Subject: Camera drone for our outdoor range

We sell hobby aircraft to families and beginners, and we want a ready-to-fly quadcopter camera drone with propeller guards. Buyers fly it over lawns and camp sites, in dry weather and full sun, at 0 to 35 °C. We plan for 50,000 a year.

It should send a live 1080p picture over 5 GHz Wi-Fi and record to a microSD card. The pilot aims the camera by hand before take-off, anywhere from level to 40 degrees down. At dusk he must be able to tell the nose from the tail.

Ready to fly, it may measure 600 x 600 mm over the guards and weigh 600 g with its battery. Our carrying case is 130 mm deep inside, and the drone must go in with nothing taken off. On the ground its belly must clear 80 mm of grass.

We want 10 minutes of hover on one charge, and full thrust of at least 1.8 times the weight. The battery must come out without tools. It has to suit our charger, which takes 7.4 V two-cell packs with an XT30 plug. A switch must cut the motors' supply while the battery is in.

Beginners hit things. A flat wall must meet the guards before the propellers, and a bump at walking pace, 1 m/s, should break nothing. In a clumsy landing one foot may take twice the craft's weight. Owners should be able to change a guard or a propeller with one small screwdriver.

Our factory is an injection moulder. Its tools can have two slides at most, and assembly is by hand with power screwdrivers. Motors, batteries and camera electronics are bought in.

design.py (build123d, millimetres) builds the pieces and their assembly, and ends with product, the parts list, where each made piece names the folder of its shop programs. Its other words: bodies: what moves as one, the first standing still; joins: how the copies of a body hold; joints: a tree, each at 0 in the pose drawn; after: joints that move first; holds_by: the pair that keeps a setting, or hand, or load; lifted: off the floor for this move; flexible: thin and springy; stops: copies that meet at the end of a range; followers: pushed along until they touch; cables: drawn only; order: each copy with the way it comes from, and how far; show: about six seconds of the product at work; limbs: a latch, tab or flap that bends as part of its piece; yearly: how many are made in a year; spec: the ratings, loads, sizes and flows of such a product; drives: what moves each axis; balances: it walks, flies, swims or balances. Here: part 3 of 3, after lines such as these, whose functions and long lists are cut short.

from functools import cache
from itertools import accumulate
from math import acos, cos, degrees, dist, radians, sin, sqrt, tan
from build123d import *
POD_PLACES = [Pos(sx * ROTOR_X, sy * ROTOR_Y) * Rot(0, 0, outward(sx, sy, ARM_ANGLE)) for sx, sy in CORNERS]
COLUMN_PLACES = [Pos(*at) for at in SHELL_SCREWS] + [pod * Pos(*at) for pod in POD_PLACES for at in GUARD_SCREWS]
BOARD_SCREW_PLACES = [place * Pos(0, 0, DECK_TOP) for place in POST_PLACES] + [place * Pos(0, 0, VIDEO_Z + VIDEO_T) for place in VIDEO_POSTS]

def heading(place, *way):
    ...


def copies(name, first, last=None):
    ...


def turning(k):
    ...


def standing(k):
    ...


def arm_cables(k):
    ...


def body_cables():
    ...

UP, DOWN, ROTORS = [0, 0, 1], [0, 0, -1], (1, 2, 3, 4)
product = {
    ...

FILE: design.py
    # Battery rail: 7.4 V (8.4 full) from the pack by 16 AWG pairs and the XT30 (15 A, 30 at peak) to the flight board; 7.5 A in hover, 14 A at the rated torque, 23 A at full
    #   throttle on a full pack. It passes the 25 A fuse and the MOSFET main switch, which the power switch (28 AWG pair) opens: that cuts all four drives.
    #   Stop in flight is the transmitter's command. The flight board measures the current, and cuts it back to 15 A before the XT30 overheats.
    # Motors 1 to 4: 5.8 A at most from speed controllers 1 to 4 (6 A lasting) by three 22 AWG phase leads; each controller has a 20 AWG pair from the battery rail, an 8 A fuse
    #   that a jammed rotor's 25 A opens, and a two-core throttle lead. Supply and motor plugs are keyed and latched, 6.5 A. There are no brakes or encoders: the controllers
    #   read the rotors by their back-EMF.
    # Arm lights: a red and a green lamp each, 3.3 V 8 mA, by a three-core lead from two outputs of their controller. The flight board sets them over the throttle lead:
    #   green in front and red behind, and blinking for binding, calibration, lost link and low battery.
    # 5 V rail: 0.5 A from the flight board's converter, by a three-core lead to the video board, which feeds the camera by its ribbon and has two antennas.
    # 3.3 V rail: 0.1 A from the flight board's regulator, for its controller, inertial sensor, barometer and radio, whose antenna has a coaxial lead.
    "cables": [cable for k in range(4) for cable in arm_cables(k)] + body_cables(),
    "order": [
        {"put": ["Lower shell-1"]},
        {"put": [*copies("Light lens", 1, 4), "Switch cap-1"], "from": UP, "travel": 30},
        {"put": ["Power switch-1", "Power switch slider-1"], "from": UP, "travel": 30},
        {"group": "video unit", "steps": [{"put": ["Video board-1"]}, {"put": ["Heat sink-1"], "from": DOWN, "travel": 10}]},
        {"put": ["@video unit"], "from": UP, "travel": 30},
        {"put": [*copies("Light board", 1, 4), *copies("Speed controller", 1, 4), *copies("Video antenna", 1, 2), "Radio antenna-1"], "from": UP, "travel": 30},
        {"put": copies("Board screw", 1, len(BOARD_SCREW_PLACES)), "from": UP, "travel": 30},
        *[{"put": [f"Leg spring-{k}"], "from": heading(pod, 1, 0, 0), "travel": 30} for k, pod in zip(ROTORS, POD_PLACES)],
        {"put": copies("Spring screw", 1, 4), "from": DOWN, "travel": 30},
        *[{"put": standing(k) + turning(k), "from": UP, "travel": 30} for k in ROTORS],
        {"put": copies("Motor screw, nylon patch", 1, 16), "from": DOWN, "travel": 40},
        {"put": ["Strain relief-1"], "from": UP, "travel": 20},  # the battery lead is soldered to the flight board at the board's maker, and its socket goes through the roof first
        {"group": "flight unit", "steps": [{"put": ["Flight board-1"]}, {"put": copies("Grommet", 1, 4), "from": UP, "travel": 10}]},
        {"put": ["@flight unit"], "from": UP, "travel": 40},
        {"put": copies("Flanged screw", 1, 4), "from": UP, "travel": 30},
        {"group": "camera", "steps": [{"put": ["Camera housing right-1"]}, {"put": ["Camera module-1", "Camera window-1"], "from": [-1, 0, 0], "travel": 20},
                                      {"put": ["Camera housing left-1"], "from": [-1, 0, 0], "travel": 20},
                                      {"put": ["Friction ring-9"], "from": [-1, 0, 0], "travel": 10}, {"put": ["Friction ring-10"], "from": [1, 0, 0], "travel": 10}]},
        {"put": ["@camera"], "from": DOWN, "travel": 40},
        {"put": ["Hinge pin-1"], "from": [1, 0, 0], "travel": 30},
        {"put": copies("Motor cover", 1, 4), "from": UP, "travel": 50},
        {"group": "top", "steps": [{"put": ["Upper shell-1"]}, {"put": ["Barometer pad-1"], "from": DOWN, "travel": 80},
                                   {"put": ["Warning label-1"], "from": UP, "travel": 30}]},
        {"put": ["@top"], "from": UP, "travel": 120},  # all leads are plugged before it goes on
        {"put": copies("Guard", 1, 4), "from": UP, "travel": 50},
        {"put": copies("Shell screw", 1, len(COLUMN_PLACES)), "from": DOWN, "travel": 40},
        *[step for k, pod in zip(ROTORS, POD_PLACES) for step in (
            {"group": f"leg {k}", "steps": [{"put": [f"Leg-{k}"]}, {"put": [f"Friction ring-{2 * k - 1}"], "from": heading(pod, 0, 1, 0), "travel": 10},
                                            {"put": [f"Friction ring-{2 * k}"], "from": heading(pod, 0, -1, 0), "travel": 10}]},
            {"put": [f"@leg {k}"], "from": heading(pod, 0, 0, -1), "travel": 60},
            {"put": [f"Leg pin-{k}"], "from": heading(pod, 0, 1, 0), "travel": 25})],
        {"group": "connector", "steps": [{"put": ["Battery socket-1"]}, {"put": ["Battery plug-1"], "from": [-1, 0, 0], "travel": 15}]},
        {"put": ["Battery-1"], "from": DOWN, "travel": 40},  # the pilot puts pack and connector in last, through the open door
        {"put": ["@connector"], "from": DOWN, "travel": 30},
        {"group": "door", "steps": [{"put": ["Battery door-1"]}, {"put": ["Battery pad-1"], "from": UP, "travel": 10}]},
        {"put": ["@door"], "from": DOWN, "travel": 30},
        {"put": ["Hinge pin-2"], "from": [1, 0, 0], "travel": 30},
        {"put": [*copies("Propeller A", 1, 2), *copies("Propeller B", 1, 2)], "from": UP, "travel": 30},
        {"put": [*copies("Propeller nut RH", 1, 2), *copies("Propeller nut LH", 1, 2)], "from": UP, "travel": 20},
    ],
    "show": [
        {"light": True, "move": {"camera tilt": 30}, "seconds": 1},  # the tilt has no motor: the pilot sets it by hand before and after a flight
        {"move": {f"rotor {k}": 360 for k in ROTORS}, "seconds": 1.2},
        {"move": {f"rotor {k}": 3600 for k in ROTORS}, "seconds": 3.2, "steady": True},
        {"move": {"camera tilt": 0, **{f"rotor {k}": 3960 for k in ROTORS}}, "seconds": 1},
    ],
    "spec": {"size": [525, 525, None], "grams": 550, "volts": 7.4, "watts": 56, "run_hours": 0.19},
}
